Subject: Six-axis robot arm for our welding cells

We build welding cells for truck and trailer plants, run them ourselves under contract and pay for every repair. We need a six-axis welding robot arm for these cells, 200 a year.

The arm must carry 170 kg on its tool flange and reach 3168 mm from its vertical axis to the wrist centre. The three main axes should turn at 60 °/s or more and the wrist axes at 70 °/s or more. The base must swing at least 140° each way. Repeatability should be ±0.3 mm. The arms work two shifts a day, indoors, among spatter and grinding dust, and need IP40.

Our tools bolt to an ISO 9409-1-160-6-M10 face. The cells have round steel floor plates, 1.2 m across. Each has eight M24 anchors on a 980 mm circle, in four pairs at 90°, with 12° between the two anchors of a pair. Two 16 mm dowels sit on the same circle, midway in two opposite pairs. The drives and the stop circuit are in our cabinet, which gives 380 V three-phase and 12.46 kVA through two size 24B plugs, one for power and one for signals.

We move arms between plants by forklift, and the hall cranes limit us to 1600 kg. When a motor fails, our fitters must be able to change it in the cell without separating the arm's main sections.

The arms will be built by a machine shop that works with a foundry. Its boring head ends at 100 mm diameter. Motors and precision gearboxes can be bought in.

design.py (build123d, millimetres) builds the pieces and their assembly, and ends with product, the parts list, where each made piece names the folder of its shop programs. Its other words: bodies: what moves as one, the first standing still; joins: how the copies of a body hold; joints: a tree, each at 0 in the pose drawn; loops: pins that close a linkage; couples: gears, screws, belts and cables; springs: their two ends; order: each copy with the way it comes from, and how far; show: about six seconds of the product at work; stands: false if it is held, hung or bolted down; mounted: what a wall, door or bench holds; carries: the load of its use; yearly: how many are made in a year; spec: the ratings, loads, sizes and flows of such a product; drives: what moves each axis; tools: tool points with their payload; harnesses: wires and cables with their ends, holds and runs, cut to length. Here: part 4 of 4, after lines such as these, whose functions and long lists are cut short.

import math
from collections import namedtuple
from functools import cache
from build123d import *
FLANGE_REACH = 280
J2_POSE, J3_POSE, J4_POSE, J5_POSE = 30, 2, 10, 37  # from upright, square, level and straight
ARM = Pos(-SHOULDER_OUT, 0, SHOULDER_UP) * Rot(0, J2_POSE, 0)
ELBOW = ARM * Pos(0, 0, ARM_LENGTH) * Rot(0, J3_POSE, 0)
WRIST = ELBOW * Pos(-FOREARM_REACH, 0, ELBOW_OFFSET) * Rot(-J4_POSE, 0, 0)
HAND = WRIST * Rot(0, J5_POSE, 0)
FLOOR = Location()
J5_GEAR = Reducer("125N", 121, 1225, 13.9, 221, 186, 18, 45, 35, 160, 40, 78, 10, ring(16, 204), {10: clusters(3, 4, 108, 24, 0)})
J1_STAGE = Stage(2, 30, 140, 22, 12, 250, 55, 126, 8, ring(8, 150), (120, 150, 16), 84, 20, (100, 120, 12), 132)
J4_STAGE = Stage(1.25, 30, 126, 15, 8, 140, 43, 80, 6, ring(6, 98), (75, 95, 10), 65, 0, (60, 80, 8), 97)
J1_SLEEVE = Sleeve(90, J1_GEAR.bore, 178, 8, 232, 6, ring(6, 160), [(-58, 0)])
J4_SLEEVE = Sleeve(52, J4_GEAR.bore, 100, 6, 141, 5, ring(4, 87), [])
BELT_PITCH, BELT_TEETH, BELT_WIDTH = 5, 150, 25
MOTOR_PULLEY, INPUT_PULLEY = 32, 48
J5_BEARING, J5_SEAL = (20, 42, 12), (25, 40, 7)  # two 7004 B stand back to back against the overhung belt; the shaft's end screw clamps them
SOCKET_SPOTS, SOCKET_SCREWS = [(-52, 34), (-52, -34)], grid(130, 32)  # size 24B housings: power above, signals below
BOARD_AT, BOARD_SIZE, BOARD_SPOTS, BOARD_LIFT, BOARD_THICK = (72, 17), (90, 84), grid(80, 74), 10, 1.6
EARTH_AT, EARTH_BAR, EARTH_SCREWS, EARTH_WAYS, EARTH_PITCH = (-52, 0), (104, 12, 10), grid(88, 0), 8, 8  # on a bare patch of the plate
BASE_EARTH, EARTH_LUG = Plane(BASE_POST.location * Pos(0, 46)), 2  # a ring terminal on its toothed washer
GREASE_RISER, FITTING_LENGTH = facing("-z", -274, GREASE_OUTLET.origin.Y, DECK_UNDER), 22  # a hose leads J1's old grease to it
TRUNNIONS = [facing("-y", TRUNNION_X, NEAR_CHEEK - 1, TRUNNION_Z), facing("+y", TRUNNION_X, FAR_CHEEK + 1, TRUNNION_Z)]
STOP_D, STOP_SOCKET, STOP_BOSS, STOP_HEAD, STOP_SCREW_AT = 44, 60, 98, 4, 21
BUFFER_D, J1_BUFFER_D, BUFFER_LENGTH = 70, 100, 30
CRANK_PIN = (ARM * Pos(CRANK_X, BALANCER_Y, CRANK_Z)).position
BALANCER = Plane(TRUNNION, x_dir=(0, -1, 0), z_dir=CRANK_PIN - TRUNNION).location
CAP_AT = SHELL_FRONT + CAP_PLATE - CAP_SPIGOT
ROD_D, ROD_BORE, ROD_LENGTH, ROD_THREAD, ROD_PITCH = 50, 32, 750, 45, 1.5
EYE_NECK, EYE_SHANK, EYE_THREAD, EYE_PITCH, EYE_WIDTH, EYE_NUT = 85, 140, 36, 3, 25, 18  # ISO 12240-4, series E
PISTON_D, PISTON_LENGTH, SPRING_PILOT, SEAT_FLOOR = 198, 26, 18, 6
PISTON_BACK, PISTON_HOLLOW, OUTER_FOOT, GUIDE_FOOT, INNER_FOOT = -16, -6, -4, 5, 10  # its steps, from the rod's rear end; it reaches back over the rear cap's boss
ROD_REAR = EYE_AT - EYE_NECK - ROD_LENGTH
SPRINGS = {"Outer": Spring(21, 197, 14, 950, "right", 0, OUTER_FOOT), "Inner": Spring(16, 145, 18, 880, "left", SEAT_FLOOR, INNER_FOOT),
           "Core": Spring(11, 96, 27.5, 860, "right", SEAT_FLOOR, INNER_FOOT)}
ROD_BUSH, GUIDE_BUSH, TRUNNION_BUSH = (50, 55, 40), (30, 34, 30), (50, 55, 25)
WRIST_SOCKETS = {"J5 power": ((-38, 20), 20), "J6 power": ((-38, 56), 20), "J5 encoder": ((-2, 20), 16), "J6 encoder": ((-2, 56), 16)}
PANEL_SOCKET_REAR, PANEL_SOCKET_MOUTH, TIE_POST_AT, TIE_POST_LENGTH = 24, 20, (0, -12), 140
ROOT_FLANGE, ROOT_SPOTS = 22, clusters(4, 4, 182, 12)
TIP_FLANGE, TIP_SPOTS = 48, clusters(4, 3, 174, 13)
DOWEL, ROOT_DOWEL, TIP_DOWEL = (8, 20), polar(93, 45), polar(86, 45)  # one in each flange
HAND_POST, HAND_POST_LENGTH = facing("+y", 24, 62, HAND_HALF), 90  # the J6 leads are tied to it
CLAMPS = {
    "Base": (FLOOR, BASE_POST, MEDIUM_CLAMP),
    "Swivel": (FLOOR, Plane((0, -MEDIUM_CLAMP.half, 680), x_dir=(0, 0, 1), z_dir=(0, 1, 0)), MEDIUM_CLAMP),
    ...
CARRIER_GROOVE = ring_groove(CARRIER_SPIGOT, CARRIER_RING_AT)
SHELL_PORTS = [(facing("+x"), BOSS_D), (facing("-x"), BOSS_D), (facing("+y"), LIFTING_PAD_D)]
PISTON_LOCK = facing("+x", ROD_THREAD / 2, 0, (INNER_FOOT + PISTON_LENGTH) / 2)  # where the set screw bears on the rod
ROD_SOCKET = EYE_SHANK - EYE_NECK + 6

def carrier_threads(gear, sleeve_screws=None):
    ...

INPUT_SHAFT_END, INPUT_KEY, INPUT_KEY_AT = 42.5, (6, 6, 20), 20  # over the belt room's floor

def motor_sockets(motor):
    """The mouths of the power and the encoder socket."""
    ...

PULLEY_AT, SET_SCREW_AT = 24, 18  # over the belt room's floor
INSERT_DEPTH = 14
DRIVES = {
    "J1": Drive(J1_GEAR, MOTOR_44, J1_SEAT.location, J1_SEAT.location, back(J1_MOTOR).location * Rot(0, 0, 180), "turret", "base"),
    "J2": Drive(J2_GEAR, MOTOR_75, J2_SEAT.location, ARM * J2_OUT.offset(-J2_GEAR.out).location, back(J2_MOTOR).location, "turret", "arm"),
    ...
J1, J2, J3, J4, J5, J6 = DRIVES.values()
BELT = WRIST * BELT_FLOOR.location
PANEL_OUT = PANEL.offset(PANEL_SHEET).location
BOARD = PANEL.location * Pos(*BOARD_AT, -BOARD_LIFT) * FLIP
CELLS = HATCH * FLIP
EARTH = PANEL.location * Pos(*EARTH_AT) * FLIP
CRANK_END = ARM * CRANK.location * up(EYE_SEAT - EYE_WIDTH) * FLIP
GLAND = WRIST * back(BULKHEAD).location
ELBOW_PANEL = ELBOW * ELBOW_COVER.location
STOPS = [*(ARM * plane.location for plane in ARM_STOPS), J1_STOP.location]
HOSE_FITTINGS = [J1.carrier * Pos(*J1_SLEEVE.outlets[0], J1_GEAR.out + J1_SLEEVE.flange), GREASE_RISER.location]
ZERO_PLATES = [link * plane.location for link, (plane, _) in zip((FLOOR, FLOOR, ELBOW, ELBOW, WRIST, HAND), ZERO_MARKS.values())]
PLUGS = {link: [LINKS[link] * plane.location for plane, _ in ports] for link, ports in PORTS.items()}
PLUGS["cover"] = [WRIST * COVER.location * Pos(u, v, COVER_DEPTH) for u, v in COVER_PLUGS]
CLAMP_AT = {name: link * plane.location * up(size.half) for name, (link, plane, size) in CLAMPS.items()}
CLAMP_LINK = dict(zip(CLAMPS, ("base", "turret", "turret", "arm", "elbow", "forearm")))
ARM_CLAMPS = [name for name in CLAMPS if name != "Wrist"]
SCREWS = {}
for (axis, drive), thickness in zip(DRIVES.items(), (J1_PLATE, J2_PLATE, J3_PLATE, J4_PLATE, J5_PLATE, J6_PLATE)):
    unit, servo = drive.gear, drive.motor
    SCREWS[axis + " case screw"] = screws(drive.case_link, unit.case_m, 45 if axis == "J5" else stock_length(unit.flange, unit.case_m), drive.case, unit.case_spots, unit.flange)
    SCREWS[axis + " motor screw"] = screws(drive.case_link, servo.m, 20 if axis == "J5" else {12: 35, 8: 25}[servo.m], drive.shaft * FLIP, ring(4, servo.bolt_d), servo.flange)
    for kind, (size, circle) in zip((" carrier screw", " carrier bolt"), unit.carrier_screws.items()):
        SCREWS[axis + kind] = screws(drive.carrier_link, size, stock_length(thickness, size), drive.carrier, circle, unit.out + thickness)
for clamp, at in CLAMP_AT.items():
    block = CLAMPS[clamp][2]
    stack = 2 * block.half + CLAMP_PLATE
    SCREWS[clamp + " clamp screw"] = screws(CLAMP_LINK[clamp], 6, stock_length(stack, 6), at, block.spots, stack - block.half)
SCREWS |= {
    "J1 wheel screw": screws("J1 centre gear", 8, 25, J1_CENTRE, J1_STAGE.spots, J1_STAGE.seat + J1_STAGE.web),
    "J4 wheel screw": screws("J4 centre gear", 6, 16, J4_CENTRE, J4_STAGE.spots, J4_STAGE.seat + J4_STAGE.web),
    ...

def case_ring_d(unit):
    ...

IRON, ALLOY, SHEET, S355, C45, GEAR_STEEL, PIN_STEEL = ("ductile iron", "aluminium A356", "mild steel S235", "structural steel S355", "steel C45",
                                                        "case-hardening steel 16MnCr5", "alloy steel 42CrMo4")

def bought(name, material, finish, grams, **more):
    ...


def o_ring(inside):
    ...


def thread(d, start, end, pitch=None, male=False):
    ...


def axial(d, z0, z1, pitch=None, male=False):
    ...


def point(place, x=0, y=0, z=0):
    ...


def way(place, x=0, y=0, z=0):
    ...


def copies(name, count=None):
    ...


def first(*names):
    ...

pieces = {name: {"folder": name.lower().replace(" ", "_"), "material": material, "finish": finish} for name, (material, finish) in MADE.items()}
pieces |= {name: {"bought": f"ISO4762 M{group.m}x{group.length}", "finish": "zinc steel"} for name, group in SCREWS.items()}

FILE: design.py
# The belt is listed with the link that it runs in, and the springs with the shell that they press on
bodies = {
    "base": first("Base", "J1 sleeve", "Connector plate", "Battery hatch", "Power socket", "Signal socket", "Encoder board", "Cell holder", "Earth bar", "Floor cover", "Dust grommet", "J1 buffer")
    + ["Stop post-3"] + copies("Standoff", 4) + copies("Cell", 2) + copies("Hose fitting", 2),
    "turret": first("Turret", "Turret holder", "Turret tab", "Guide bar") + copies("Guide post", 2) + copies("Trunnion pin", 2),
    "arm": first("Lower arm", "Crank pin", "Crank washer", "Rod end ball", "Arm holder", "Upper holder", "Hub holder", "Cable bracket")
    + [copy for name in ("Stop post", "Stop buffer", "Core cover") for copy in copies(name, 2)],
    "elbow": first("Elbow housing", "Elbow cover", "Conduit fitting", "Tie post")
    + [copy for name in ("Wrist power socket", "Power socket nut", "Wrist signal socket", "Signal socket nut") for copy in copies(name, 2)],
    "forearm": first("Collar", "Forearm", "Wrist housing", "Wrist cover", "J4 sleeve", "Motor plate", "Belt", "Bearing carrier", "J5 input ring", "J5 input seal", "Circlip", "Bulkhead", "Gland", "Gland nut")
    + copies("Dowel", 2) + copies("J5 bearing outer", 2) + copies("Slot washer", 4),
    "hand": first("Tilting body", "Hand post"),
    "flange": first("Tool flange"),
    "balancer": first("Balancer tube", "Balancer flange", "Rear cap", "Lifting pad", "Guide rod", "Front cap", "Guide ring", "Rod bush", "Spring seat", "Outer spring", "Inner spring", "Core spring")
    + copies("Trunnion boss", 2) + copies("Trunnion bush", 2),
    "balancer rod": first("Piston", "Piston rod", "Piston set screw", "Spring guide", "Guide bush", "Rod nut", "Rod end"),
    "J5 input": first("J5 input gear", "Input pulley", "Input key", "J5 end washer") + copies("J5 bearing inner", 2),
}
joins = [[copy, "Balancer tube-1", "weld"] for copy in first("Balancer flange", "Rear cap", "Lifting pad") + copies("Trunnion boss", 2)]  # MAG fillet welds
joins += [[a, b, "press"] for a, b in (("Rod bush-1", "Guide ring-1"), ("Guide bush-1", "Piston rod-1"), ("J5 input seal-1", "Bearing carrier-1"))]
joins += [[f"{a}-{k}", f"{b}-{k}", "press"] for a, b in (("Trunnion bush", "Trunnion boss"), ("Stop buffer", "Stop post")) for k in (1, 2)]
joins += [[a, b, "press"] for a, b in (("J1 buffer-1", "Stop post-3"), ("Spring seat-1", "Guide ring-1"), ("Dust grommet-1", "J1 sleeve-1"), ("Dowel-1", "Collar-1"), ("Dowel-2", "Forearm-1"))]
for copy, casting in zip(copies("Zero plate", 6), first("Base", "Turret", "Elbow housing", "Elbow housing", "Wrist housing", "Tilting body")):
    joins.append([copy, casting, "glue"])
    next(body for body in bodies.values() if casting in body).append(copy)


def hinge(name, on, moves, place, axis=(0, 0, 1), **more):
    return {"name": name, "type": "hinge", "on": on, "moves": moves, "at": point(place), "axis": way(place, *axis), **more}


# The ranges are the controller's. Buffers meet their lugs beyond both ends: within 1 degree on J1, and 2 degrees on J2 and J3.
joints = [
    hinge("J1", "base", "turret", J1.case, (0, 0, -1), range=[-160, 160]),
    hinge("J2", "turret", "arm", J2.case, (0, 0, -1), range=[-75 - J2_POSE, 30 - J2_POSE]),
    hinge("J3", "arm", "elbow", J3.case, (0, 0, -1), range=[-80 - J3_POSE, 85 - J3_POSE]),
    hinge("J4", "elbow", "forearm", J4.case, range=[-180 - J4_POSE, 180 - J4_POSE]),
    hinge("J5", "forearm", "hand", J5.case, range=[-130 - J5_POSE, 130 - J5_POSE]),
    hinge("J6", "hand", "flange", J6.case, range=[-360, 360]),
    hinge("trunnion", "turret", "balancer", BALANCER, (1, 0, 0)),
    # Trunnion and stroke follow J2 through the crank: its range ends the stroke, 56 before any spring is solid.
    {"name": "stroke", "type": "slide", "on": "balancer", "moves": "balancer rod", "at": point(BALANCER, z=CAP_AT), "axis": way(BALANCER, z=1)},
    hinge("J5 input", "forearm", "J5 input", J5.case),
]
couples = [{"follows": "J5 input", "drive": "J5", "ratio": J5_GEAR.ratio, "between": first("J5 input gear", "J5 reducer carrier"), "unit": True},
           {"follows": "J5 rotor", "drive": "J5 input", "between": first("Motor pulley", "Input pulley"), "belt": "Belt-1"}]
drives = []
EFFICIENCY = 0.8
STAGES = {"J1": (J1_STAGE, J1_SLEEVE), "J4": (J4_STAGE, J4_SLEEVE)}
SPEEDS = {"J1": 85, "J2": 70, "J3": 70, "J4": 81, "J5": 87, "J6": 116}


def reducer_parts(axis):
    return first(*(f"{axis} {part}" for part in ("reducer case", "reducer carrier", "output seal", "input gear"))) + copies(axis + " main bearing", 2)


def motor_parts(axis):
    return first(*(f"{axis} {part}" for part in ("motor", "stator", "brake", "encoder", "rotor"))) + copies(axis + " motor bearing", 2)


for axis, drive in DRIVES.items():
    unit, servo = drive.gear, drive.motor
    stage, lining = STAGES.get(axis, (None, None))
    name = f"{'hollow ' if stage else ''}cycloidal reducer RV-{unit.size}, {unit.ratio} to 1"
    grams = 1000 * unit.kg
    tapped_holes = [thread(m, (u, v, unit.out), (u, v, unit.out - depth)) for m, spots, depth in carrier_threads(unit, lining) for u, v in spots]
    pieces[axis + " reducer case"] = bought(name, "alloy steel", "bright steel" if axis in ("J5", "J6") else "blackened steel", 0.3 * grams)
    bearing_grams, input_grams = 3.4 * unit.hub, {"J1": 5600, "J2": 1800, "J3": 1700, "J4": 1300, "J5": 480, "J6": 500}[axis]
    pieces[axis + " reducer carrier"] = bought(name, "alloy steel", "grey steel", 0.699 * grams - 2 * bearing_grams - input_grams, threads=tapped_holes)
    pieces[axis + " main bearing"] = bought(name, "bearing steel", "bright steel", bearing_grams)
    pieces[axis + " output seal"] = bought(name, "rubber FKM", "black rubber", 0.001 * grams)
    pieces[axis + " input gear"] = bought(name, "alloy steel", "bright steel", input_grams)
    name = f"AC servo motor, frame {servo.side}, 380 V {servo.kw} kW {servo.torque} N m, with 24 V brake, absolute encoder and shaft seal ({axis})"
    grams = 1000 * servo.kg
    pieces[axis + " motor"] = bought(name, "aluminium", "black paint", 0.26 * grams - 12 * servo.shaft)
    pieces[axis + " stator"] = bought(name, "electrical steel and copper", "copper", 0.33 * grams)
    pieces[axis + " brake"] = bought(name, "steel", "zinc steel", 0.14 * grams)
    pieces[axis + " encoder"] = bought(name, "aluminium", "blue plastic", 0.01 * grams)
    pieces[axis + " motor bearing"] = bought(name, "bearing steel", "bright steel", 6 * servo.shaft)
    pieces[axis + " rotor"] = bought(name, "steel", "bright steel", 0.26 * grams, threads=axial(servo.m, servo.shaft_length, servo.shaft_length - 2.5 * servo.m))
    pieces[axis + " key"] = bought("parallel key DIN6885 A {} x {} x {}".format(*servo.key), C45, "steel", math.prod(servo.key) * 0.0075)
    pieces[axis + " case ring"] = o_ring(case_ring_d(unit))
    pieces[axis + " carrier ring"] = o_ring(unit.ring)
    bodies[drive.case_link] += [copy for copy in reducer_parts(axis) + motor_parts(axis) if not any(word in copy for word in ("carrier", "input", "rotor"))] + first(axis + " case ring")
    bodies[drive.carrier_link] += first(axis + " reducer carrier", axis + " carrier ring")
    bodies[axis + " rotor"] = first(axis + " rotor", axis + " key")
    joints.append(hinge(axis + " rotor", drive.case_link, axis + " rotor", drive.shaft, (0, 0, -1 if axis == "J5" else 1)))
    ratio = unit.ratio
    if axis == "J5":
        bodies["J5 rotor"] += first("Motor pulley", "Pulley set screw")
        ratio *= INPUT_PULLEY / MOTOR_PULLEY
    else:
        pieces[axis + " motor ring"] = o_ring(case_ring_d(servo))
        bodies[drive.case_link] += first(axis + " motor ring")
        couples.append({"follows": axis + (" centre gear" if stage else " rotor"), "drive": axis, "ratio": ratio, "between": first(axis + " input gear", axis + " reducer carrier"), "unit": True})
    if stage:
        ratio *= stage.wheel / stage.pinion
        name = "deep-groove ball bearing {}, {} x {} x {}".format(6800 + stage.bearing[0] // 5, *stage.bearing)
        pieces[axis + " bearing inner"] = bought(name, "bearing steel", "bright steel", stage.bearing[0] * stage.bearing[2] / 11)
        pieces[axis + " bearing outer"] = bought(name, "bearing steel", "bright steel", stage.bearing[0] * stage.bearing[2] / 6)
        pieces[axis + " wave washer"] = bought(f"wave spring washer for a {stage.bearing[1]} bearing seat, 5 high when free", "spring steel", "blackened steel", stage.bearing[1] ** 2 / 1500, flexible=True)
        pieces[axis + " sleeve seal"] = bought("rotary shaft seal {} x {} x {}, type A, nbr".format(*stage.seal), "rubber NBR", "black rubber", stage.seal[0] * 0.7)
        pieces[axis + " input gear"]["threads"] = [thread(stage.m, (u, v, stage.seat), (u, v, stage.seat - 2 * stage.m)) for u, v in stage.spots]
        bodies[axis + " centre gear"] = first(axis + " input gear", axis + " wheel") + copies(axis + " bearing inner", 2)
        bodies[axis + " rotor"] += first(axis + " pinion", axis + " end washer")
        bodies[drive.case_link] += [axis + " bearing outer-2", axis + " wave washer-1", axis + " sleeve seal-1"]
        bodies[drive.carrier_link] += first(axis + " bearing outer")
        housing = bodies[drive.case_link][0]
        joins.append([axis + " sleeve seal-1", housing, "press"])
        joins += [[inner, axis + " input gear-1", "press"] for inner in copies(axis + " bearing inner", 2)]
        joints.append(hinge(axis + " centre gear", drive.case_link, axis + " centre gear", drive.case))
        couples.append({"follows": axis + " rotor", "drive": axis + " centre gear", "ratio": -stage.wheel / stage.pinion, "between": first(axis + " pinion", axis + " wheel")})
    elif axis != "J5":
        bodies[axis + " rotor"] += first(axis + " input gear")
    # Rated torque: the lesser of what the motor gives through the gearing and what the reducer bears; both stand 2.5 times that while speeding up.
    # With the forearm level, weight and payload ask 4.7, 8.3 and 11.8 kN m of J2 at 0, 30 and 75 degrees of lean; the balancer takes 0, 3.1 and 7.4, and leaves the drive 5.2 at most.
    rated = min(servo.torque * ratio * EFFICIENCY, unit.torque)
    drives.append({"joint": axis, "by": first(axis + " stator", axis + " rotor"), "rated": int(rated), "peak": int(2.5 * rated), "speed": SPEEDS[axis], "brake": True})

for name, m in (("J1 end washer", 12), ("Crank washer", 12), ("J4 end washer", 8), ("J5 end washer", 8)):
    pieces[name] = bought(f"large washer DIN440 M{m}", SHEET, "zinc steel", {12: 43, 8: 13}[m])
for name, size in (("Rod bush", ROD_BUSH), ("Guide bush", GUIDE_BUSH), ("Trunnion bush", TRUNNION_BUSH)):
    pieces[name] = bought("wrapped composite bush {} x {} x {}".format(*size), "mild steel strip with sintered bronze and PTFE lining", "bronze", size[0] * size[2] / 17)
for name, (_, _, block) in CLAMPS.items():
    pieces[name + " clamp"] = bought(f"half of a DIN 3015 block clamp, group {block.group}, bore {block.bore}", "PP", "black plastic", block.width * block.half / 70)
    pieces[name + " clamp plate"] = bought(f"DIN 3015 cover plate, group {block.group}", SHEET, "zinc steel", 0.65 * block.width)
    bodies[CLAMP_LINK[name]] += copies(name + " clamp", 2) + first(name + " clamp plate")
for link, places in PLUGS.items():
    pieces[link.title() + " plug"] = bought("taper screw plug DIN906 M10x1", SHEET, "zinc steel", 4, threads=axial(10, 0, -8, 1, True))
    bodies["forearm" if link in ("wrist", "cover") else link] += copies(link.title() + " plug", len(places))
for name, group in SCREWS.items():
    bodies[group.link] += copies(name)
ROD_END = "maintenance-free rod end SA35ET-2RS, sealed, steel on PTFE fabric, bore 35, M36x3"
J5_PAIR = "angular-contact ball bearing 7004 B 2RS, {} x {} x {}, 40 degrees, matched back to back".format(*J5_BEARING)
BATTERY = "encoder backup battery 3.6 V 5.2 Ah: two ER14505 primary cells in a holder with leads"
pieces |= {
    "Motor pulley": bought("timing pulley HTD 5M, 32 teeth, 25 mm belt, bore 22, keyway", C45, "blackened steel", 430, threads=[thread(5, (13.8, 0, SET_SCREW_AT), (21, 0, SET_SCREW_AT))]),
    "Input pulley": bought("timing pulley HTD 5M, 48 teeth, 25 mm belt, bore 20, keyway", C45, "blackened steel", 900),
    "Pulley set screw": {"bought": "ISO4026 M5x8"},
    "Input key": bought("parallel key DIN6885 A 6 x 6 x 20", C45, "steel", 5),
    "Belt": bought(f"timing belt round-tooth 5 mm, 25 wide, endless, {BELT_PITCH * BELT_TEETH} long, {BELT_TEETH} teeth", "rubber", "black rubber", 64, flexible=True),
    "J5 bearing inner": bought(J5_PAIR, "bearing steel", "bright steel", 24), "J5 bearing outer": bought(J5_PAIR, "bearing steel", "bright steel", 43),
    "J5 input seal": bought("rotary shaft seal 25 x 40 x 7, type A, nbr", "rubber NBR", "black rubber", 12),
    "J5 input ring": o_ring(CARRIER_GROOVE.floor),
    "Slot washer": {"bought": "ISO7089 M8", "finish": "zinc steel"},
    "Piston set screw": {"bought": "ISO4026 M6x12"},
    "Circlip": bought("internal circlip DIN472 42", "spring steel", "blackened steel", 5, flexible=True),
    "Rod end": bought(ROD_END, C45, "blackened steel", 1250, threads=axial(EYE_THREAD, -55, -EYE_SHANK, EYE_PITCH, True)),
    "Rod end ball": bought(ROD_END, "bearing steel", "bright steel", 130),
    "Rod nut": bought("thin nut DIN439 M36x3", C45, "zinc steel", 210, threads=axial(EYE_THREAD, 0, EYE_NUT, EYE_PITCH)),
    **{name: bought(f"polyurethane buffer tube {d} x {STOP_D - 1} x {BUFFER_LENGTH}, 90 Shore A", "TPU", "#d98a1e plastic", grams)
       for name, d, grams in (("Stop buffer", BUFFER_D, 86), ("J1 buffer", J1_BUFFER_D, 230))},
    "Dowel": {"bought": "ISO2338 {}x{}".format(*DOWEL)},
    "Dust grommet": bought("slit membrane grommet for a 90 bore", "rubber NBR", "black rubber", 32),
    "Hose fitting": bought("push-in fitting M10x1 for 8 mm hose", "brass", "nickel", 16, threads=axial(10, 0, -8, 1, True)),
    "Earth bar": bought(f"brass earth bar, {EARTH_WAYS} screw terminals to 10 mm2", "brass", "brass", 95),
    "Tie post": bought(f"hexagon spacer M6 x {TIE_POST_LENGTH}", SHEET, "zinc steel", 92, threads=axial(6, 0, -14)),
    "Hand post": bought(f"hexagon spacer M6 x {HAND_POST_LENGTH} with stud", SHEET, "zinc steel", 62, threads=axial(6, 0, -10, male=True)),
    "Wrist power socket": bought("M17 panel socket, rear mounting, 5 contacts and leading earth, 630 V 14 A", "brass", "nickel", 45, threads=axial(20, 0, 10, 1.5, True)),
    "Wrist signal socket": bought("M12 panel socket, rear mounting, screened, 8 contacts, 30 V 2 A", "brass", "nickel", 24, threads=axial(16, 0, 10, 1.5, True)),
    "Power socket nut": bought("gland lock nut M20x1.5", "brass", "nickel", 6, threads=axial(20, 0, 4, 1.5)),
    "Signal socket nut": bought("gland lock nut M16x1.5", "brass", "nickel", 4, threads=axial(16, 0, 4, 1.5)),
    "Gland": bought("brass cable gland M25x1.5 for 9 to 17 mm", "brass", "nickel", 55, threads=axial(25, 0, -9, 1.5, True)),
    "Gland nut": bought("gland lock nut M25x1.5", "brass", "nickel", 9, threads=axial(25, 0, 4, 1.5)),
    "Conduit fitting": bought("conduit fitting M25x1.5 with blanking cap", "PA6", "black plastic", 60, threads=axial(25, 0, -11, 1.5, True)),
    "Power socket": bought("heavy-duty connector 24B, bulkhead housing, modular insert 400 V: 9 contacts 40 A, 28 contacts 16 A and a leading earth", "aluminium", "dark grey paint", 320),
    "Signal socket": bought("heavy-duty connector 24B, bulkhead housing, 64 crimp contacts, 250 V 10 A", "aluminium", "dark grey paint", 290),
    "Standoff": bought("hexagon standoff M3 x 10, male and female", "brass", "nickel", 2, threads=axial(3, 0, -4, male=True) + axial(3, BOARD_LIFT, 3)),
    "Cell holder": bought(BATTERY, "PP", "black plastic", 9), "Cell": bought(BATTERY, "steel", "blue plastic", 18),
}
pieces["Piston"]["threads"] = axial(ROD_THREAD, PISTON_HOLLOW, PISTON_LENGTH, ROD_PITCH)
pieces["Piston rod"]["threads"] = axial(ROD_THREAD, 0, PISTON_LENGTH, ROD_PITCH, True) + axial(EYE_THREAD, ROD_LENGTH, ROD_LENGTH - ROD_SOCKET, EYE_PITCH)
pieces["J5 input gear"]["threads"] = axial(8, INPUT_SHAFT_END, INPUT_SHAFT_END - 20)


# ---------------------------------------------------------------- order of assembly
def put(names, place=None, travel=0):
    """A step; the copies come along the z of a place, from that far off."""
    names = [names] if isinstance(names, str) else names
    step = {"put": [name if name[0] == "@" or name[-1].isdigit() else name + "-1" for name in names]}
    return step | {"from": way(place, z=travel), "travel": abs(travel)} if travel else step


def lead(names, *moves):
    """A step whose way out is several moves, each a place and a vector in it."""
    return {"put": names, "path": [point(Location((0, 0, 0), place.orientation), *move) for place, move in moves]}


def fasten(name, start=0, end=None, travel=0):
    group = SCREWS[name]
    return put(copies(name)[start:end], group.places[start], travel or group.length + 2)


def fasten_rows(name, spots, count):
    """Screws in pockets: each row comes in from its side."""
    group = SCREWS[name]
    return [lead(copies(name)[k:k + count], (group.places[k], (0, 0, group.length + 30)), (group.places[k], spots[k + 1])) for k in range(0, len(spots), count)]


def built(name, steps, place, travel):
    """A group that is built aside, and the step that brings it."""
    return [{"group": name, "steps": steps}, put("@" + name, place, travel)]


def plug_steps(link):
    return [put(copy, place, 12) for copy, place in zip(copies(link.title() + " plug", len(PLUGS[link])), PLUGS[link])]


def motor_steps(axis):
    """The motor goes in, and comes out, with its gear on its shaft."""
    drive = DRIVES[axis]
    steps = [put(motor_parts(axis)), put(axis + " key", drive.shaft * Rot(0, 90, 0), 12)]
    if axis in STAGES:
        steps += [put(axis + " pinion", drive.shaft, 90), put(axis + " end washer", drive.shaft, 10)]
    else:
        steps.append(put(axis + " input gear", drive.shaft, 90))
    group, fitting = built(axis + " motor set", steps + [fasten(axis + " shaft screw")], drive.shaft, -300)
    screwing = fasten(axis + " motor screw", travel=drive.motor.length + 150)
    if axis == "J6":  # through the open side of the tilting body
        fitting = lead(fitting["put"], (drive.shaft, (0, 0, -134)), (J5.case, (0, 0, 300)))
        screwing = lead(screwing["put"], (drive.shaft, (0, 0, -270)), (J5.case, (0, 0, 300)))
    return [put(axis + " motor ring", drive.shaft, -10), group, fitting, screwing]


def reducer_steps(axis):
    case, unit = DRIVES[axis].case, [copy for copy in reducer_parts(axis) if "input" not in copy]
    if axis not in STAGES:
        return [put(axis + " case ring", case, 70), put(reducer_parts(axis) if axis == "J5" else unit, case, 130), fasten(axis + " case screw")]
    lower, upper = ([f"{axis} bearing {part}-{k}" for part in ("inner", "outer")] for k in (1, 2))
    centre_gear = [put(axis + " input gear"), put(lower, case, 30), put(axis + " wheel", case, -60), fasten(axis + " wheel screw"), put(upper, case, -30)]
    steps = [put(unit), *built(axis + " centre gear set", centre_gear, case, -90),
             *built(axis + " sleeve set", [put(axis + " sleeve"), put(axis + " carrier ring", case, -260)], case, 260), fasten(axis + " sleeve screw")]
    return [put(axis + " sleeve seal", case, 60), put(axis + " wave washer", case, 60), put(axis + " case ring", case, 90),
            *built(axis + " reducer set", steps, case, 200), fasten(axis + " case screw")]


def clamp_foot(name):
    return put(name + " clamp-1", CLAMP_AT[name], 20)


def clamp_top(name):
    return [put(name + " clamp-2", CLAMP_AT[name], 20), put(name + " clamp plate", CLAMP_AT[name], 20), fasten(name + " clamp screw")]


def stop_steps(k, buffer):
    return built(f"stop {k}", [put(f"Stop post-{k}"), put(buffer, STOPS[k - 1], -100)], STOPS[k - 1], STOP_SOCKET + 10)


# The base is bolted on an open assembly stand, so that the J1 carrier's screws, the grease hose and the floor cover are reached from below.
order = [
    put("Base"), *plug_steps("base"),
    *built("turret", [put("Turret"), *reducer_steps("J1"), *plug_steps("turret")], FLOOR, 300), fasten("J1 carrier screw"),
    lead(copies("Hose fitting", 2), (FLOOR, (0, 0, -40)), (FLOOR, (50, 0, 0)), (FLOOR, (0, 0, -140))), *stop_steps(3, "J1 buffer"), fasten("J1 stop screw"),
    put(copies("Guide post", 2), FLOOR, 20), put("Guide bar", FLOOR, 20), fasten("Guide bar screw"),
    *reducer_steps("J2"), *motor_steps("J2"),
    *built("lower arm", [
        put("Lower arm"), put(["J2 carrier ring", "J3 carrier ring"], J2.case, -20), *plug_steps("arm"), put(copies("Core cover", 2), J2.case, -10), fasten("Core cover screw"),
        *stop_steps(1, "Stop buffer-1"), *stop_steps(2, "Stop buffer-2"), fasten("Stop screw"),
        put("Cable bracket", J2.case, -20), fasten("Cable bracket screw")], J2.case, 200),
    fasten("J2 carrier screw"), fasten("J2 carrier bolt"),
    *built("elbow", [put("Elbow housing"), *plug_steps("elbow"), *reducer_steps("J3"), *motor_steps("J3"), *reducer_steps("J4"), *motor_steps("J4"),
                     put("Conduit fitting", ELBOW, 20)], J3.case, -200),
    fasten("J3 carrier screw"), fasten("J3 carrier bolt"),
    put("Collar", J4.case, 80), fasten("J4 carrier screw"), put("Dowel-1", J4.case, 15),
    put("Forearm", J4.case, 30), *fasten_rows("Forearm screw", ROOT_SPOTS, 4), put("Dowel-2", J4.case, 15),
    *built("wrist", [
        put("Wrist housing"), *plug_steps("wrist"), *reducer_steps("J5"),
        *built("bearing carrier", [put("Bearing carrier"), put("J5 input ring", BELT, -25), put("J5 input seal", BELT, -15), put(first("J5 bearing inner", "J5 bearing outer"), BELT, 40),
                                   put(["J5 bearing inner-2", "J5 bearing outer-2"], BELT, 30), put("Circlip", BELT, 10)], BELT, 70),
        fasten("Bearing carrier screw"), put("Input key", BELT * Rot(0, 90, 0), 5), put("Input pulley", BELT, 40), put("J5 end washer", BELT, 20), fasten("J5 shaft screw"),
        *built("J5 motor set", [put(motor_parts("J5")), put("Motor plate", BELT, 70), fasten("J5 motor screw"), put("J5 key", BELT * Rot(0, 90, 0), 12),
                                put("Motor pulley", BELT, 60), put("Pulley set screw", BELT * Rot(0, 90, 0), 10)], BELT, 300),
        put(copies("Slot washer", 4), BELT, 10), fasten("Motor plate screw"),
        {"put": ["Belt-1"], "in_place": "wound"},  # the endless belt is slipped over both pulleys and tightened in the motor plate's slots
        *built("tilting body", [put("Tilting body"), put("J5 carrier ring", J5.case, -20)], J5.case, 40), fasten("J5 carrier screw"),
        *plug_steps("hand"), *reducer_steps("J6"), *motor_steps("J6"), put("Hand post", J5.case, 15),
        *built("tool flange", [put("Tool flange"), put("J6 carrier ring", J6.case, -60)], J6.case, 70), fasten("J6 carrier screw"),
        # The wrist is wired on the bench; a cord draws its harness through the forearm as the wrist is brought on.
        clamp_foot("Wrist"), *built("bulkhead", [put("Bulkhead"), put("Gland", GLAND, 15), put("Gland nut", GLAND, -15)], J4.case, -70), fasten("Bulkhead screw"),
        *clamp_top("Wrist")], J4.case, 40),
    *fasten_rows("Wrist screw", TIP_SPOTS, 3),
    *built("balancer", [
        put("Balancer tube"), put("Balancer flange", BALANCER, 30), put("Rear cap", BALANCER, -30),
        *[put(copy, BALANCER * plane.location, 30) for copy, (plane, _) in zip(copies("Trunnion boss", 2) + ["Lifting pad"], SHELL_PORTS)],
        *[put(copy, BALANCER * plane.location, 30) for copy, (plane, _) in zip(copies("Trunnion bush", 2), SHELL_PORTS)],
        fasten("Lifting pad screw"), put("Guide rod", BALANCER, 700), fasten("Guide rod screw"),
        *built("piston", [put("Piston rod"), put("Guide bush", BALANCER, -40), put("Piston", BALANCER, -50), put("Piston set screw", BALANCER * PISTON_LOCK.location, 85),
                          put("Spring guide", BALANCER, 780)], BALANCER, 600),
        *[put(name + " spring", BALANCER, 780) for name in SPRINGS],
        # In a guarded press, the cap is led down onto the springs along a pilot bar that is screwed into the rod, and held until its screws are in.
        *built("front cap", [put("Front cap"), put("Guide ring", BALANCER, 50), fasten("Guide ring screw"), put("Rod bush", BALANCER, 50), put("Spring seat", BALANCER, -20)], BALANCER, 200),
        fasten("Cap screw"),
        *built("rod end", [put(["Rod end", "Rod end ball"]), put("Rod nut", BALANCER, -80)], BALANCER, 70)], BALANCER * Rot(-140, 0, 0), 700),
    *[step for k, plane in enumerate(TRUNNIONS) for step in (put(f"Trunnion pin-{k + 1}", plane.location, 70), fasten("Trunnion screw", 4 * k, 4 * k + 4))],
    put("Crank pin", J2.case, 150), fasten("Crank pin screw"), lead(first("Crank washer"), (CRANK_END, (0, 0, 30)), (FLOOR, (80, 0, 0)), (FLOOR, (0, 0, 400))), fasten("Crank end screw"),
    put(first("Arm holder", "Upper holder", "Hub holder", "Turret holder", "Turret tab"), J2.case, 60),
    *[fasten(name + " screw") for name in ("Arm holder", "Upper holder", "Hub holder", "Dress pack", "Turret holder", "Tab")],
    *built("elbow cover", [put("Elbow cover"), put("Tie post", ELBOW_PANEL, -10), fasten("Tie post screw"),
                           put(copies("Wrist power socket", 2) + copies("Wrist signal socket", 2), ELBOW_PANEL, -25),
                           put(copies("Power socket nut", 2) + copies("Signal socket nut", 2), ELBOW_PANEL, 25)], ELBOW_PANEL, 150), fasten("Elbow cover screw"),
    # The arm's harness is laid in the open clamps, from the elbow down; its contacts go into the power insert once they are through the J1 sleeve.
    fasten("Base earth screw"), *[clamp_foot(name) for name in ARM_CLAMPS], *[step for name in ARM_CLAMPS for step in clamp_top(name)],
    put("Dust grommet", FLOOR, 15), *motor_steps("J1"),
    *built("connector plate", [
        put("Connector plate"), put(["Power socket", "Signal socket"], PANEL_OUT, 30), fasten("Socket screw"), put(copies("Standoff", 4), BOARD, 10),
        put("Encoder board", BOARD, 10), fasten("Board screw"),
        *built("battery", [put("Battery hatch"), put(["Cell holder"] + copies("Cell", 2), CELLS, 10), fasten("Cell holder screw")], PANEL_OUT, 30),
        fasten("Hatch screw"), put("Earth bar", EARTH, 20), fasten("Earth screw")], PANEL_OUT, 60),
    fasten("Plate screw"), put("Floor cover", FLOOR, -10), fasten("Floor cover screw"),
    put("Wrist cover", BELT, 40), fasten("Wrist cover screw"), *plug_steps("cover"),
    *[put(copy, place, 5) for copy, place in zip(copies("Zero plate", 6), ZERO_PLATES)],
]


# ---------------------------------------------------------------- wiring
# The six servo drives, their 24 V supply and the stop circuit stand in the control cabinet; the stop button cuts the drives and drops the brakes.
#   380 V, from each axis's drive, by the power socket: at the rated torques J1 14 A, J2 17.5 A, J3 16 A on 40 A contacts and 4 mm2, J4 to J6 4.7 A
#          on 16 A contacts and 0.75 mm2; 2.5 times that for a fraction of a second while speeding up
#   24 V, from each drive's brake output, by the same socket: J1 to J3 1.2 A, J4 to J6 0.7 A each
#   5 V and serial data, from each drive's encoder input, by the signal socket, the encoder board and the axis's encoder cable: 0.1 A each
#   3.6 V, from the battery, by the board's fuse and diode, in the same cable: 0.1 mA each
#   Protective earth, from the power socket's leading contact to the earth bar on the plate, and from there to the base and to each motor plug's leading pin 3
#   Each encoder cable's screen lies on its plugs' shells and, by its drain wire, on the board, whose standoffs earth it; the signal socket leads it on
# Motor and brake leads are fine-stranded single wires, which bear the twist. J1 twists the 0.53 m that stand on its axis by 300 degrees a metre, and
# J4 its 0.75 m by 240; the encoder cables, the stiffest in the bundle, bear 385.
MOTOR_AMPS = {"J1": 14, "J2": 17.5, "J3": 16, "J4": 4.7, "J5": 4.7, "J6": 4.7}
WRIST_AXES = ("J5", "J6")


def encoder_nets(axis):
    return [f"+5V_{axis}", "0V", f"SDA_{axis}", f"SDB_{axis}", "VB", "0V", "SCREEN"]


SIGNAL_LEADS = [pair for axis in DRIVES for pair in zip(encoder_nets(axis), ("red", "black", "blue", "violet"))] + [("SCREEN", "grey")] * len(DRIVES)


def motor_plugs(axis, leaving=None, **more):
    """The power and the encoder plug; angled if a way is given for their cables to leave."""
    drive = DRIVES[axis]
    kinds = {" power": "M23 6" if drive.motor.side == 180 else "M17 6", " encoder": "M12 8"}
    return {axis + end: {"on": axis + " motor-1", "by": kind, "at": point(drive.shaft, *mouth), "out": way(drive.shaft, 1), "keyed": "by cut length and axis marker",
                         **more, **({"exit": leaving} if leaving else {})}
            for (end, kind), mouth in zip(kinds.items(), motor_sockets(drive.motor))}


def elbow_ends(inside):
    """The wrist's sockets, or the arm's plugs in them."""
    ends = {}
    for copy, (name, (spot, m)) in zip(copies("Wrist power socket", 2) + copies("Wrist signal socket", 2), WRIST_SOCKETS.items()):
        end = {"by": "M17 6" if m == 20 else "M12 8", "keyed": "by coding and axis marker"}
        if inside:
            ends[name + " socket"] = end | {"on": "Elbow cover-1", "drawn": copy, "at": point(ELBOW_PANEL, *spot, -PANEL_SOCKET_REAR), "out": way(ELBOW_PANEL, z=-1)}
        else:
            ends[name] = end | {"on": copy, "at": point(ELBOW_PANEL, *spot, PANEL_SOCKET_MOUTH), "out": way(ELBOW_PANEL, z=1)}
    return ends


def motor_wires(axis, socket=None):
    """Phases, earth and brake: from the base, or from a socket on the elbow."""
    k, large = list(DRIVES).index(axis), DRIVES[axis].motor.side == 180
    size, amps, brake = 4 if large else 0.75, MOTOR_AMPS[axis], 1.2 if large else 0.7
    leads = [(f"U_{axis}", f"power.{3 * k + 1}", size, "brown", amps), (f"V_{axis}", f"power.{3 * k + 2}", size, "black", amps), ("PE", f"earth.{k + 3}", size, "green-yellow", 0),
             (f"BRAKE_{axis}", f"power.{2 * k + 26}", 0.5, "red", brake), (f"BRAKE_RETURN_{axis}", f"power.{2 * k + 27}", 0.5, "white", brake), (f"W_{axis}", f"power.{3 * k + 3}", size, "grey", amps)]
    return [[net, f"{socket}.{pin}" if socket else source, f"{axis} power.{pin}", f"{mm2} mm2 PTFE flex 600 V {colour}", load] for pin, (net, source, mm2, colour, load) in enumerate(leads, 1)]


def encoder_cable(axis, source):
    cores = zip(encoder_nets(axis), ("red", "black", "blue", "violet", "orange", "white", "grey"), (0.1, 0.1, 0.02, 0.02, 0.001, 0.001, 0))
    return {"kind": "7x0.14 screened robot cable, three twisted pairs and a drain wire", "d": 5.2, "from": source, "to": axis + " encoder",
            "cores": [[net, str(pin), str(pin), colour, load] for pin, (net, colour, load) in enumerate(cores, 1)]}


def insert(socket, spot, contacts, amps, **more):
    return {"on": "Connector plate-1", "drawn": socket, "by": f"heavy-duty {contacts}", "at": point(PANEL_OUT, *spot, -INSERT_DEPTH), "out": way(PANEL_OUT, z=-1), "amps": amps, **more}


def breakout(place, at, along):
    return {"at": point(place, *at), "along": way(place, *along)}


def clamp_hold(name):
    return {"by": name + " clamp-2", "at": point(CLAMP_AT[name]), "along": way(CLAMP_AT[name], 1), "after": name + " clamp-2"}


def sleeved(*via):
    return {"via": list(via), "cover": "sleeve"}


harnesses = [
    {"name": "Arm harness", "after": ARM_CLAMPS[-1] + " clamp-1",
     "ends": {"power": insert("Power socket-1", SOCKET_SPOTS[0], 38, 40, fitted_in_place=True),
              "earth": {"on": "Earth bar-1", "by": "ferrule", "at": point(EARTH, z=EARTH_BAR[2]), "out": way(EARTH, z=1), "row": way(EARTH, 1), "pitch": EARTH_PITCH},
              "base earth": {"on": "Base earth screw-1", "by": "ring M6", "at": point(BASE_EARTH.location), "out": [0, -1, 0], "row": [1, 0, 0]},
              **{axis + " board": {"board": "Encoder board-1", "ref": axis, "keyed": "by axis marker"} for axis in DRIVES},
              **motor_plugs("J1", after="J1 motor screw-1"), **motor_plugs("J2"), **motor_plugs("J3", way(ELBOW, 1)), **motor_plugs("J4", way(ELBOW, 1)), **elbow_ends(False)},
     "holds": {**{name: clamp_hold(name) for name in ARM_CLAMPS},
               "plate fork": breakout(FLOOR, (330, -70, 100), (-1, 0, 0)),
               "turret fork": breakout(FLOOR, (-100, 10, 765), (-3, 0, -1)),
               "elbow fork": breakout(ELBOW, (190, 0, 190), (0, 0, 1))},
     "runs": [["power", 105, "plate fork"], ["earth", 95, "plate fork"], {"via": ["plate fork", 185, "Base"], "cover": "ties"}, ["plate fork", 190, "base earth"],
              *[[axis + " board", 340, [300, -40, 60], [250, -75, 60], "Base"] for axis in DRIVES],
              sleeved("Base", 900, [170, 95, 60], [60, 70, 55], [0, 0, 150], [0, 0, 420], "Swivel", 155, "turret fork", 190, "Shoulder"),
              {"via": ["Shoulder", 1200, [-190, 30, 1040], [110, 190, 1100], [150, 280, 880], [-90, 130, 900], "Arm",
                       1080, point(ARM, 130, 140, 720), point(ARM, 130, 360, 860), point(ARM, 140, 130, 980), "Elbow"], "cover": "conduit 20"},
              sleeved("turret fork", 380, [-240, 90, 700], "J1 power"), sleeved("turret fork", 270, [-190, 100, 730], "J1 encoder"),
              sleeved("turret fork", 365, "J2 power"), sleeved("turret fork", 480, "J2 encoder"),
              sleeved("Elbow", 540, point(ELBOW, 150, 90, -30), point(ELBOW, 140, 130, -130), "J3 power"),
              sleeved("Elbow", 520, point(ELBOW, 150, 125, -10), point(ELBOW, 130, 210, -120), "J3 encoder"),
              sleeved("Elbow", 540, point(ELBOW, 140, 160, 150), "J4 power"), sleeved("Elbow", 470, point(ELBOW, 125, 130, 150), "J4 encoder"),
              sleeved("Elbow", 330, "elbow fork"), *[sleeved("elbow fork", 130 + spot[1], name) for name, (spot, _) in WRIST_SOCKETS.items()]],
     "wires": [["PE", "power.PE", "earth.1", "6 mm2 flex green-yellow"], ["PE", "earth.2", "base earth.1", "6 mm2 flex green-yellow"],
               *[wire for axis in DRIVES for wire in motor_wires(axis)]],
     "cables": [encoder_cable(axis, axis + " board") for axis in DRIVES]},
    {"name": "Wrist harness", "after": "@bulkhead",
     "ends": {**elbow_ends(True), **motor_plugs("J5", fitted_in_place=True), **motor_plugs("J6", way(HAND, z=1), fitted_in_place=True)},
     "holds": {"post": {"tie": "Tie post-1", "at": point(ELBOW_PANEL, z=15 - TIE_POST_LENGTH), "along": way(ELBOW_PANEL, z=-1), "after": "Power socket nut-1"},
               "gland": {"by": "Gland-1", "at": point(GLAND, z=14), "along": way(GLAND, z=1)}, "Wrist": clamp_hold("Wrist"),
               "hand": {"tie": "Hand post-1", "at": point(HAND * HAND_POST.location, 10, 0, HAND_POST_LENGTH - 8), "along": way(HAND, y=1)}},
     "runs": [*[[name + " socket", length, "post"] for name, length in zip(WRIST_SOCKETS, (120, 135, 110, 125))], sleeved("post", 830, "gland"),
              sleeved("gland", 125, "J5 power"), sleeved("gland", 150, "J5 encoder"), sleeved("gland", 270, "Wrist"),
              sleeved("Wrist", 480, point(WRIST, 200, 170, -40), point(WRIST, 110, 270, 30), "hand"), sleeved("hand", 85, "J6 power"), sleeved("hand", 130, "J6 encoder")],
     "wires": [wire for axis in WRIST_AXES for wire in motor_wires(axis, axis + " power socket")],
     "cables": [encoder_cable(axis, axis + " encoder socket") for axis in WRIST_AXES]},
    {"name": "Signal lead", "after": "Earth screw-1",
     "ends": {"socket": insert("Signal socket-1", SOCKET_SPOTS[1], 64, 10), "board": {"board": "Encoder board-1", "ref": "J7"}},
     "runs": [{"via": ["socket", 145, "board"], "cover": "twisted"}],
     "wires": [[net, f"socket.{pin}", f"board.{pin}", "AWG26 " + colour, 0.1] for pin, (net, colour) in enumerate(SIGNAL_LEADS, 1)]},
    {"name": "Battery lead", "after": "Earth screw-1",
     "ends": {"cells": {"on": "Cell holder-1", "by": "lead", "at": point(CELLS, 27, 0, 11), "out": way(CELLS, z=1)}, "board": {"board": "Encoder board-1", "ref": "J8"}},
     "runs": [["cells", 140, "board"]],  # long enough to draw the hatch out
     "wires": [["CELL", "cells.1", "board.1", "AWG26 red", 0.01], ["0V", "cells.2", "board.2", "AWG26 black", 0.01]]},
    {"name": "Grease hose", "after": "Hose fitting-1",
     "ends": {name: {"on": copy, "by": "fitting", "at": point(place, z=FITTING_LENGTH), "out": way(place, z=1)}
              for name, copy, place in zip(("reducer", "riser"), copies("Hose fitting", 2), HOSE_FITTINGS)},
     "runs": [["reducer", 310, [-165, -9, 45], "riser"]],
     "cables": [{"kind": "PU hose 8x6", "d": 8, "from": "reducer", "to": "riser"}]},
]

product = {
    "name": "Six-axis industrial robot arm, 170 kg, 3168 mm",
    "yearly": 200,
    "pieces": pieces,
    "bodies": bodies,
    "joins": joins,
    "joints": joints,
    "loops": [{"between": ["balancer rod", "arm"], "at": list(CRANK_PIN), "axis": [0, 1, 0]}],
    "couples": couples,
    "springs": [{"copy": name + " spring-1", "from": ["balancer", point(BALANCER, z=CAP_AT - spring.seat)], "to": ["balancer rod", point(BALANCER, z=ROD_REAR + spring.foot)]}
                for name, spring in SPRINGS.items()],
    "drives": drives,
    "harnesses": harnesses,
    "tools": [{"on": "Tool flange-1", "at": point(HAND, -FLANGE_REACH), "payload_kg": 170}],
    "order": order,
    "show": [{"move": {"J1": -45, "J2": -65, "J3": -15, "J4": -10, "J5": -78}, "seconds": 1.8},
             {"move": {"J1": 35, "J2": -75, "J3": 5, "J4": 25, "J5": -85, "J6": 180}, "seconds": 2.2, "steady": True},
             {"move": {"J1": 70, "J2": -35, "J3": 15, "J4": -70, "J5": -30, "J6": 60}, "seconds": 1.5},
             {"move": {"J1": 0, "J2": 0, "J3": 0, "J4": 0, "J5": 0, "J6": 0}, "seconds": 1.5}],
    "carries": [{"on": ["Tool flange-1"], "newtons": 1670}],
    "stands": False,  # eight M24 anchors hold it, behind a fence
    "mounted": ["Base-1"],
    "spec": {"grams": 1300000, "volts": 380, "watts": 12460, "ip": 40, "mates": [["Tool flange-1", "PCD 160"]]},
}
